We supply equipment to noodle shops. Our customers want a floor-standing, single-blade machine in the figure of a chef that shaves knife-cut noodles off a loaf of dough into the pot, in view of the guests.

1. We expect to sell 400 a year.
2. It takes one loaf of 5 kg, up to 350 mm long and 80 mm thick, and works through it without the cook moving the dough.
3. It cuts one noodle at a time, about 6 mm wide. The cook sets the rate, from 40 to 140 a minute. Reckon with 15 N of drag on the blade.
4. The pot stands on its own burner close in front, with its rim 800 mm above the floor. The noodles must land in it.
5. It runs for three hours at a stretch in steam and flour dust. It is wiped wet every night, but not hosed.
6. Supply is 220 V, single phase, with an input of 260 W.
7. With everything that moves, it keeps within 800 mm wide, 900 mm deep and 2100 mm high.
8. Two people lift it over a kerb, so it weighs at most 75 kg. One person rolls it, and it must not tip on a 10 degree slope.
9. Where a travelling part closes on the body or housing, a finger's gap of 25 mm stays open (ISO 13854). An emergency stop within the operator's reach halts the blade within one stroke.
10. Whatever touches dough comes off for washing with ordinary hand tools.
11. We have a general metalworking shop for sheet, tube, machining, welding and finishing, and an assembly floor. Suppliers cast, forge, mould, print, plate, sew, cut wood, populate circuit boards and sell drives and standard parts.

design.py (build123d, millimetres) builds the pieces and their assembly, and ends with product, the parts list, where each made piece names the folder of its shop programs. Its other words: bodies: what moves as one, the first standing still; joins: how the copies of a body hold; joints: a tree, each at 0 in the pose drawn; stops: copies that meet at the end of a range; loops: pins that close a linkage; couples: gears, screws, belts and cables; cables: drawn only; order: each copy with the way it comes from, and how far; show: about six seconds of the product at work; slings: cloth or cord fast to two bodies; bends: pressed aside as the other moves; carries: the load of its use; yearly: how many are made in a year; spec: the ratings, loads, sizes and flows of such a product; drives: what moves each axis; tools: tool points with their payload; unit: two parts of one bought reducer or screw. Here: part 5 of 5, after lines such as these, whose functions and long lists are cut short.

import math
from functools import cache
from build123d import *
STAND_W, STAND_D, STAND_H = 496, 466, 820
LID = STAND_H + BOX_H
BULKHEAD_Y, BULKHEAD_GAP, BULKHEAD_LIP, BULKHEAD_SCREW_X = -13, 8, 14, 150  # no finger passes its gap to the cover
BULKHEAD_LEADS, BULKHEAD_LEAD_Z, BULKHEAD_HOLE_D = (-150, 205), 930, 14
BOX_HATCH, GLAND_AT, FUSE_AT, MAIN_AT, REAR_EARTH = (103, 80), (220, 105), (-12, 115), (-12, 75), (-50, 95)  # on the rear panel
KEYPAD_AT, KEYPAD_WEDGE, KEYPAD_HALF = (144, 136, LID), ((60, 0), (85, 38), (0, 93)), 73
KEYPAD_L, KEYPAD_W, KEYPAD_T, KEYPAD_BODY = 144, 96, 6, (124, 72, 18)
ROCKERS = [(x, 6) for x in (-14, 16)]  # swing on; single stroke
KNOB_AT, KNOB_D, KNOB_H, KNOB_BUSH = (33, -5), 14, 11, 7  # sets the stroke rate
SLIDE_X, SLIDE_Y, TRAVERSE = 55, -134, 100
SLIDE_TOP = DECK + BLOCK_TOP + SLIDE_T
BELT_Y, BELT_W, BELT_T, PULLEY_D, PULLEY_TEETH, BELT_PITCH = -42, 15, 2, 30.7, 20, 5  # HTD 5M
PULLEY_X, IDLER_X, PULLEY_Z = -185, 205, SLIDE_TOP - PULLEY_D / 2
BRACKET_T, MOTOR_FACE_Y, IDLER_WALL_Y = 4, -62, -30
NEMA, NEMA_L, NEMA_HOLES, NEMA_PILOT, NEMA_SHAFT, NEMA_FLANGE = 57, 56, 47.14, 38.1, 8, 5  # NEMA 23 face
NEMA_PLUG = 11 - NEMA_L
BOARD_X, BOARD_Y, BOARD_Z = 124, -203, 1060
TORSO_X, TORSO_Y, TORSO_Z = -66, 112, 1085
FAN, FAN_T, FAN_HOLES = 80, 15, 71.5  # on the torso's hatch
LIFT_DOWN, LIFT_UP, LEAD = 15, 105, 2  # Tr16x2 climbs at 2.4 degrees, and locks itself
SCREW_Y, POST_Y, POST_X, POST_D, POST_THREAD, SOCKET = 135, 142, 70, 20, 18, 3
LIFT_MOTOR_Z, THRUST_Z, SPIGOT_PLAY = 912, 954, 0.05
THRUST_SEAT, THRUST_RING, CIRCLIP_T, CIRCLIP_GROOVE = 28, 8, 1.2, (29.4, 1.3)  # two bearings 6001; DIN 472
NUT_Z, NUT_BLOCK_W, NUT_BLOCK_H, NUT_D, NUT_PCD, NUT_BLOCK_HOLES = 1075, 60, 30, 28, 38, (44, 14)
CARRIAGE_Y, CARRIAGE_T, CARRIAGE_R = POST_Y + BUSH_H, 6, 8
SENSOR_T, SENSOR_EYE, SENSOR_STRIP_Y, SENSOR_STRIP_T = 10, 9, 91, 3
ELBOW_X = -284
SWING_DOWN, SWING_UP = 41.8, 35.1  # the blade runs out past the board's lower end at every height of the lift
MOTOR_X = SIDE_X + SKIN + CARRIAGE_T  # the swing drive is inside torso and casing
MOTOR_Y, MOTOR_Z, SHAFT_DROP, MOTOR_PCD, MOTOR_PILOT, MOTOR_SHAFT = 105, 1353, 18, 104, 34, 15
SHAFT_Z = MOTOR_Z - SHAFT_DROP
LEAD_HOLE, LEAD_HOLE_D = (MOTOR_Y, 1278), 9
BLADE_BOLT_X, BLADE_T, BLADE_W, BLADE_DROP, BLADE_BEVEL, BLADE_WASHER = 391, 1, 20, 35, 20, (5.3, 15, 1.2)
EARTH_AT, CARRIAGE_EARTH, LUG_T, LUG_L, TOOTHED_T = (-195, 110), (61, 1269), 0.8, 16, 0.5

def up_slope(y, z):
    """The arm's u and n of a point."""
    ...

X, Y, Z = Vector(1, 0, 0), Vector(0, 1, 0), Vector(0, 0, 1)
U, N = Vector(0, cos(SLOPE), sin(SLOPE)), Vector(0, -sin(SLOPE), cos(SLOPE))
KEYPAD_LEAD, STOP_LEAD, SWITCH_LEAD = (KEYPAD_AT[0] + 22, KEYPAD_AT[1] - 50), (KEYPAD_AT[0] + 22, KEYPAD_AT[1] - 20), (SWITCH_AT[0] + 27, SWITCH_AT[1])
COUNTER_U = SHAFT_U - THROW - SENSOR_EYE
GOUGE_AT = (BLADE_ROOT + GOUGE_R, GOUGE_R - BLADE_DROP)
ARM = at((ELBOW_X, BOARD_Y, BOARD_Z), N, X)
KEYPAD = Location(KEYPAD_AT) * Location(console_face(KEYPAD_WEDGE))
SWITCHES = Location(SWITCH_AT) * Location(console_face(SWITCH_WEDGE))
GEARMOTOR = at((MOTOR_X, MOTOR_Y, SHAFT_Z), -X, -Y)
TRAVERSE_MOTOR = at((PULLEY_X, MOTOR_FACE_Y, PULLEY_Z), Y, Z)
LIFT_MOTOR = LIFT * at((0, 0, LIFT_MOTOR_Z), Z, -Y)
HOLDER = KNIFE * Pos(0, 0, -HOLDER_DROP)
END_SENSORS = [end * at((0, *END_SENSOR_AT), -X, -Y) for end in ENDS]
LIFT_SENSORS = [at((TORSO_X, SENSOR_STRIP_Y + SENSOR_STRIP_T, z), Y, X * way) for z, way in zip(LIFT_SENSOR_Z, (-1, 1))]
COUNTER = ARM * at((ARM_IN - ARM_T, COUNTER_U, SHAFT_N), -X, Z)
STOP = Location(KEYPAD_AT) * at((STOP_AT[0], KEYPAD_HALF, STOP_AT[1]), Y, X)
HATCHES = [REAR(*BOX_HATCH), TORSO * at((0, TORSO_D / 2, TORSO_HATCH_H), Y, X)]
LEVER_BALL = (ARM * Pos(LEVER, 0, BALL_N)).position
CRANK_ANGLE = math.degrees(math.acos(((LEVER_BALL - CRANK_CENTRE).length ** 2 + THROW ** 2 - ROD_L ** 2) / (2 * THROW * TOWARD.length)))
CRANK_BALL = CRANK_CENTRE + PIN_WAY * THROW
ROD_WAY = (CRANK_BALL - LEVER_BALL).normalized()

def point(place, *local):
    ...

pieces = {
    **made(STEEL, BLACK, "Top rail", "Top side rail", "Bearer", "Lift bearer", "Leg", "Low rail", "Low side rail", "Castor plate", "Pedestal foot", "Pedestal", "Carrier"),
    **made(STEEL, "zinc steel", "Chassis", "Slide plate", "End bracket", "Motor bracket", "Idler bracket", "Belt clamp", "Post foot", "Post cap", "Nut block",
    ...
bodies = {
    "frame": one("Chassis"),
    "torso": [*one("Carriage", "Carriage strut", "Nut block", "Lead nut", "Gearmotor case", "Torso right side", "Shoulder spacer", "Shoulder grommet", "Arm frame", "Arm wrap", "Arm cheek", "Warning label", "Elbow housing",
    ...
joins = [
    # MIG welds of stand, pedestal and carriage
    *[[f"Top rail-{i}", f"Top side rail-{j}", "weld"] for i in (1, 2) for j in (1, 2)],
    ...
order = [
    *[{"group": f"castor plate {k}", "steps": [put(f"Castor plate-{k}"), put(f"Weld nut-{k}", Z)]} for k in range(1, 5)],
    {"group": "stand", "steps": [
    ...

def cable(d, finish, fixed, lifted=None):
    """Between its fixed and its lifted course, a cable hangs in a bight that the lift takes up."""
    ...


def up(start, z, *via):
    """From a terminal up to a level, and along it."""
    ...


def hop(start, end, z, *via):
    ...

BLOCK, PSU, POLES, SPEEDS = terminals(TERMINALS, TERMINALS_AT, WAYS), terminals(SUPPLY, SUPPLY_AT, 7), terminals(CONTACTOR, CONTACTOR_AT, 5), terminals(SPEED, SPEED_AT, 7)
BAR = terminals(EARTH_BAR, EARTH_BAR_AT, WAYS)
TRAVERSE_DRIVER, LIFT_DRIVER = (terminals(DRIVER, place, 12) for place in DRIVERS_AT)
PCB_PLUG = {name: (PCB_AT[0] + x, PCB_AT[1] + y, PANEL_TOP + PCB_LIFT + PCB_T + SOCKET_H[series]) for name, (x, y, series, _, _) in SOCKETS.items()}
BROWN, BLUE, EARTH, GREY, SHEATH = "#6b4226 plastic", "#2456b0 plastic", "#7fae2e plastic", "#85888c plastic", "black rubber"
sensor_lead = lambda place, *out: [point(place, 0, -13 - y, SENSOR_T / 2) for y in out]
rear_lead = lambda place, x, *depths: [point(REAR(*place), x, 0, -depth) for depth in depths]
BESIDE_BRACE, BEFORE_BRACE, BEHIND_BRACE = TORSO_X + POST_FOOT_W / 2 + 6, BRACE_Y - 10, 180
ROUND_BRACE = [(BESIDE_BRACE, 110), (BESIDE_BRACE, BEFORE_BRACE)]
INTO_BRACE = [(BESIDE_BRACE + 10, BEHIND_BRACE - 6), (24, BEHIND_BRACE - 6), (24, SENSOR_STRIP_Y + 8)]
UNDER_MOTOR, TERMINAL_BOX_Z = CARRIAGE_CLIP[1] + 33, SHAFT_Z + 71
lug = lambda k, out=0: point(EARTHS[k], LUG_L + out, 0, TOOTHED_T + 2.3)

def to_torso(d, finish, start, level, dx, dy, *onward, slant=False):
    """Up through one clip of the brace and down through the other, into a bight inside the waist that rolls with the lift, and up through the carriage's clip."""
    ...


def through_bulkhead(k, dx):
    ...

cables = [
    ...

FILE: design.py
    cable(2.5, BROWN, [*up(BLOCK[2], STAND_H + MAIN_AT[1], (BLOCK[2][0], BEHIND_BRACE - 4)), *rear_lead(MAIN_AT, 1.5, 40, 17)]),  # main switch to the block
    cable(2.5, BROWN, hop(BLOCK[3], PSU[0], 890)), cable(2.5, BLUE, hop(BLOCK[7], PSU[1], 896)), cable(2.5, EARTH, hop(BAR[5], PSU[2], 902)),
    cable(2.5, BROWN, hop(BLOCK[4], POLES[0], 945, (POLES[0][0], 135))), cable(2.5, BROWN, hop(POLES[1], SPEEDS[6], 952, (POLES[1][0], 125))),  # 220 V through the contactor
    cable(2.5, BLUE, hop(BLOCK[6], SPEEDS[5], 900)), cable(2.5, EARTH, hop(BAR[3], SPEEDS[2], 905)),
    cable(4, SHEATH, hop(PSU[4], PCB_PLUG["supply"], 908)), cable(4, SHEATH, hop(PSU[6], POLES[2], 916)),  # 24 V
    cable(4, SHEATH, hop(POLES[3], LIFT_DRIVER[6], 962, (POLES[3][0], 30))), cable(4, SHEATH, hop(LIFT_DRIVER[6], TRAVERSE_DRIVER[6], 892)),
    cable(4, GREY, [*up(PCB_PLUG["stop"], 948, STOP_LEAD), (*STOP_LEAD, LID + 40), point(STOP, 0, 0, -60), point(STOP, 0, 0, -44)]),
    cable(3, GREY, hop(PCB_PLUG["coil"], POLES[4], 908, (135, 170))), cable(4, GREY, hop(PCB_PLUG["run"], SPEEDS[4], 912)),
    cable(4, GREY, [*up(PCB_PLUG["console"], 950, SWITCH_LEAD), (*SWITCH_LEAD, LID + 28)]),  # its cores part in the console: two to each rocker, three to the potentiometer
    *[cable(1.5, GREY, [(*SWITCH_LEAD, LID + 28), point(SWITCHES, x, y + pin, -deep - 12), point(SWITCHES, x, y + pin, -deep)])
      for (x, y), deep, pins in (*((place, 17, (-2, 2)) for place in ROCKERS), (KNOB_AT, 10, (-5, 0, 5))) for pin in pins],
    cable(4, GREY, [*up(PCB_PLUG["keypad"], 942, KEYPAD_LEAD), (*KEYPAD_LEAD, LID + 36), point(KEYPAD, KEYPAD_LEAD[1] - KEYPAD_AT[1], 0, -KEYPAD_BODY[2])]),
    cable(4, GREY, hop(PCB_PLUG["traverse"], TRAVERSE_DRIVER[11], 912, *ROUND_BRACE)), cable(4, GREY, hop(PCB_PLUG["lift"], LIFT_DRIVER[11], 900, *ROUND_BRACE)),
    cable(5, SHEATH, hop(TRAVERSE_DRIVER[2], point(TRAVERSE_MOTOR, NEMA / 2 + 6, 0, NEMA_PLUG), BULKHEAD_LEAD_Z, *through_bulkhead(0, -2))),
    cable(5, SHEATH, [*up(LIFT_DRIVER[2], 905, (TORSO_X - 36, 63)), (TORSO_X - 36, 63, LIFT_MOTOR_Z + NEMA_PLUG), *(point(LIFT_MOTOR, x, 0, NEMA_PLUG) for x in (SCREW_Y - 63, NEMA / 2 + 6))]),
    *[cable(3, SHEATH, [*up(PCB_PLUG[name], BULKHEAD_LEAD_Z, (PCB_PLUG[name][0], BULKHEAD_Y + 22), *through_bulkhead(k, 2.5), (tip[0], tip[1] + side * 21)), (tip[0], tip[1] + side * 21, low[2]), low, tip])
      for k, name, side, (low, tip) in ((0, "left limit", -1, sensor_lead(END_SENSORS[0], 16, 0)), (1, "right limit", 1, sensor_lead(END_SENSORS[1], 16, 0)))],
    cable(3, SHEATH, hop(PCB_PLUG["lower limit"], sensor_lead(LIFT_SENSORS[0], 0)[0], 931, *INTO_BRACE)),
    cable(3, SHEATH, [*up(PCB_PLUG["upper limit"], 939, *INTO_BRACE, (TORSO_X + 28, SENSOR_STRIP_Y + 8)),
                      (TORSO_X + 28, *sensor_lead(LIFT_SENSORS[1], 18)[0][1:]), *sensor_lead(LIFT_SENSORS[1], 18, 0)]),
    cable(2.5, EARTH, [*up(BAR[0], 887, *ROUND_BRACE, (EARTH_AT[0], BEFORE_BRACE), (EARTH_AT[0], 74)), lug(0, 20), lug(0)]),  # chassis
    cable(2.5, EARTH, [*up(BAR[4], lug(2)[2]), lug(2, 16), lug(2)]),  # cover
    cable(2.5, EARTH, [*up(BAR[1], lug(3, 24)[2], (BESIDE_BRACE, BEHIND_BRACE)), lug(3, 24), lug(3)]),  # rear panel
    # These four fill their clips, which grip them
    to_torso(8, SHEATH, SPEEDS[0], 950, 0, -2, (-72, 50, UNDER_MOTOR), (-72, 50, TERMINAL_BOX_Z), point(GEARMOTOR, 20, 71, -123), slant=True),
    to_torso(4, GREY, PCB_PLUG["brake and fan"], 958, 0, 4, (-58, 54, UNDER_MOTOR), (-58, 54, TERMINAL_BOX_Z), point(GEARMOTOR, 20, 71, -137)),
    to_torso(2.5, EARTH, BAR[2], 963, -4.4, 1.5, lug(1, 17), lug(1)),
    to_torso(3, SHEATH, PCB_PLUG["counter"], 944, 4.2, 1.5, (MOTOR_X + 15, 72, UNDER_MOTOR), (MOTOR_X + 15, *LEAD_HOLE),
             (ELBOW_X + 58, *LEAD_HOLE), point(ARM, 58, COUNTER_U - 28, up_slope(*LEAD_HOLE)[1]), *sensor_lead(COUNTER, 15, 0)),
    cable(3, GREY, None, [point(GEARMOTOR, -20, 71, -137), (-58, CARRIAGE_Y - 7, TERMINAL_BOX_Z), (TORSO_X + 56, CARRIAGE_Y - 7, SHAFT_Z),
                          *(point(HATCHES[1], x, 0, -FAN_T / 2) for x in (56, FAN / 2))]),  # on from the motor's terminal box to the fan
]

BELT_RATIO = 360 / (PULLEY_TEETH * BELT_PITCH)
# Within DWELL degrees of the crank's top, the blade is beyond a loaf of 350: for 0.1 s, in which the board steps one noodle's width.
CRANK_SPEED, CRANK_TOP, DWELL, NOODLE, STROKES = 840, round(180 + CRANK_ANGLE), 42, 6, 8
SHAVING = [step for k in range(STROKES) for step in (
    {"move": {"crank": CRANK_TOP + 360 * k + DWELL, "traverse": NOODLE * (STROKES / 2 - k - 1)}, "seconds": 2 * DWELL / CRANK_SPEED, "steady": True},
    {"move": {"crank": CRANK_TOP + 360 * (k + 1) - DWELL}, "seconds": (360 - 2 * DWELL) / CRANK_SPEED, "steady": True})]
product = {
    "name": "Noodle-shaving chef robot", "yearly": 400, "pieces": pieces, "bodies": bodies, "joins": joins, "order": order, "cables": cables,
    "joints": [
        {"name": "lift", "type": "slide", "on": "frame", "moves": "torso", "at": [TORSO_X, POST_Y, NUT_Z], "axis": Z, "range": [-LIFT_DOWN, LIFT_UP]},
        {"name": "lift screw", "type": "hinge", "on": "frame", "moves": "lift screw", "at": [TORSO_X, SCREW_Y, THRUST_Z + THRUST_RING], "axis": Z},
        {"name": "crank", "type": "hinge", "on": "torso", "moves": "crank", "at": [MOTOR_X, MOTOR_Y, SHAFT_Z], "axis": X},
        {"name": "swing", "type": "hinge", "on": "torso", "moves": "forearm", "at": point(ARM, 0, 0, 46), "axis": N, "range": [-SWING_DOWN, SWING_UP]},
        {"name": "rod", "type": "ball", "on": "forearm", "moves": "rod", "at": LEVER_BALL, "axis": ROD_WAY},
        {"name": "traverse", "type": "slide", "on": "frame", "moves": "board", "at": [SLIDE_X, BELT_Y, SLIDE_TOP], "axis": X, "range": [-TRAVERSE, TRAVERSE]},
        {"name": "drive pulley", "type": "hinge", "on": "frame", "moves": "drive pulley", "at": [PULLEY_X, MOTOR_FACE_Y, PULLEY_Z], "axis": Y},
        {"name": "idler", "type": "hinge", "on": "frame", "moves": "idler", "at": [IDLER_X, BELT_Y, PULLEY_Z], "axis": Y}],
    "loops": [{"between": ["rod", "crank"], "type": "ball", "at": CRANK_BALL, "axis": X}],
    "couples": [
        {"follows": "lift screw", "drive": "lift", "ratio": -360 / LEAD, "between": ["Lead screw-1", "Lead nut-1"], "unit": True},
        # The clamp is no wheel: it pinches the belt's upper run to the slide, 100 mm a turn
        {"follows": "drive pulley", "drive": "traverse", "ratio": BELT_RATIO, "between": ["Drive pulley-1", "Belt clamp-1"], "belt": "Belt-1"},
        {"follows": "idler", "drive": "drive pulley", "between": ["Idler pulley-1", "Drive pulley-1"], "belt": "Belt-1"}],
    "stops": [
        {"joint": "lift", "at": -LIFT_DOWN, "between": ["Bushing block-1", "Stop collar-1"]}, {"joint": "lift", "at": LIFT_UP, "between": ["Bushing block-3", "Post cap-1"]},
        {"joint": "traverse", "at": -TRAVERSE, "between": ["Slide plate-1", "Buffer-1"]}, {"joint": "traverse", "at": TRAVERSE, "between": ["Slide plate-1", "Buffer-2"]}],
    "slings": [["Sleeve top-1", "torso", "forearm"], ["Sleeve underside-1", "torso", "forearm"]],
    "bends": [["Apron-1", "Box cover-1"]],
    "drives": [
        {"joint": "lift", "by": ["Stepper case-2", "Stepper rotor-2"], "rated": 450, "peak": 650, "speed": 10, "brake": False},
        {"joint": "crank", "by": ["Gearmotor case-1", "Gearmotor shaft-1"], "rated": 7, "peak": 10, "speed": CRANK_SPEED, "brake": True},
        {"joint": "traverse", "by": ["Stepper case-1", "Stepper rotor-1"], "rated": 60, "peak": 75, "speed": 200, "brake": False}],  # 120 rpm
    "tools": [{"on": "Blade-1", "at": point(HOLDER, BLADE_BOLT_X + GOUGE_AT[0], -BLADE_W / 2, -BLADE_DROP), "payload_kg": 1.5},
              {"on": "Board-1", "at": [BOARD_X - 25, BOARD_Y, BOARD_Z], "payload_kg": 5}],
    "carries": [{"on": ["Board-1"], "newtons": 65}],
    "show": [{"move": {"lift": 70, "traverse": 90}, "seconds": 1.1}, {"move": {"crank": CRANK_TOP - DWELL}, "seconds": 0.5}, {"move": {"lift": 10, "traverse": NOODLE * STROKES / 2}, "seconds": 0.8},
             *SHAVING, {"move": {"crank": 360 * (STROKES + 1)}, "seconds": 0.4}, {"move": {"lift": 0, "traverse": 0}, "seconds": 0.7}],
    "spec": {"grams": 68000, "size": [None, None, 1750], "volts": 220, "watts": 260,
             "loads": [{"on": "Blade-1", "newtons": 15, "way": U}],  # the dough's drag on the blade, estimated
             "work": [{"drive": "crank", "by": "motor", "out": "swing", "travel": 76, "newtons": 6200, "rated": 7000}]},
}
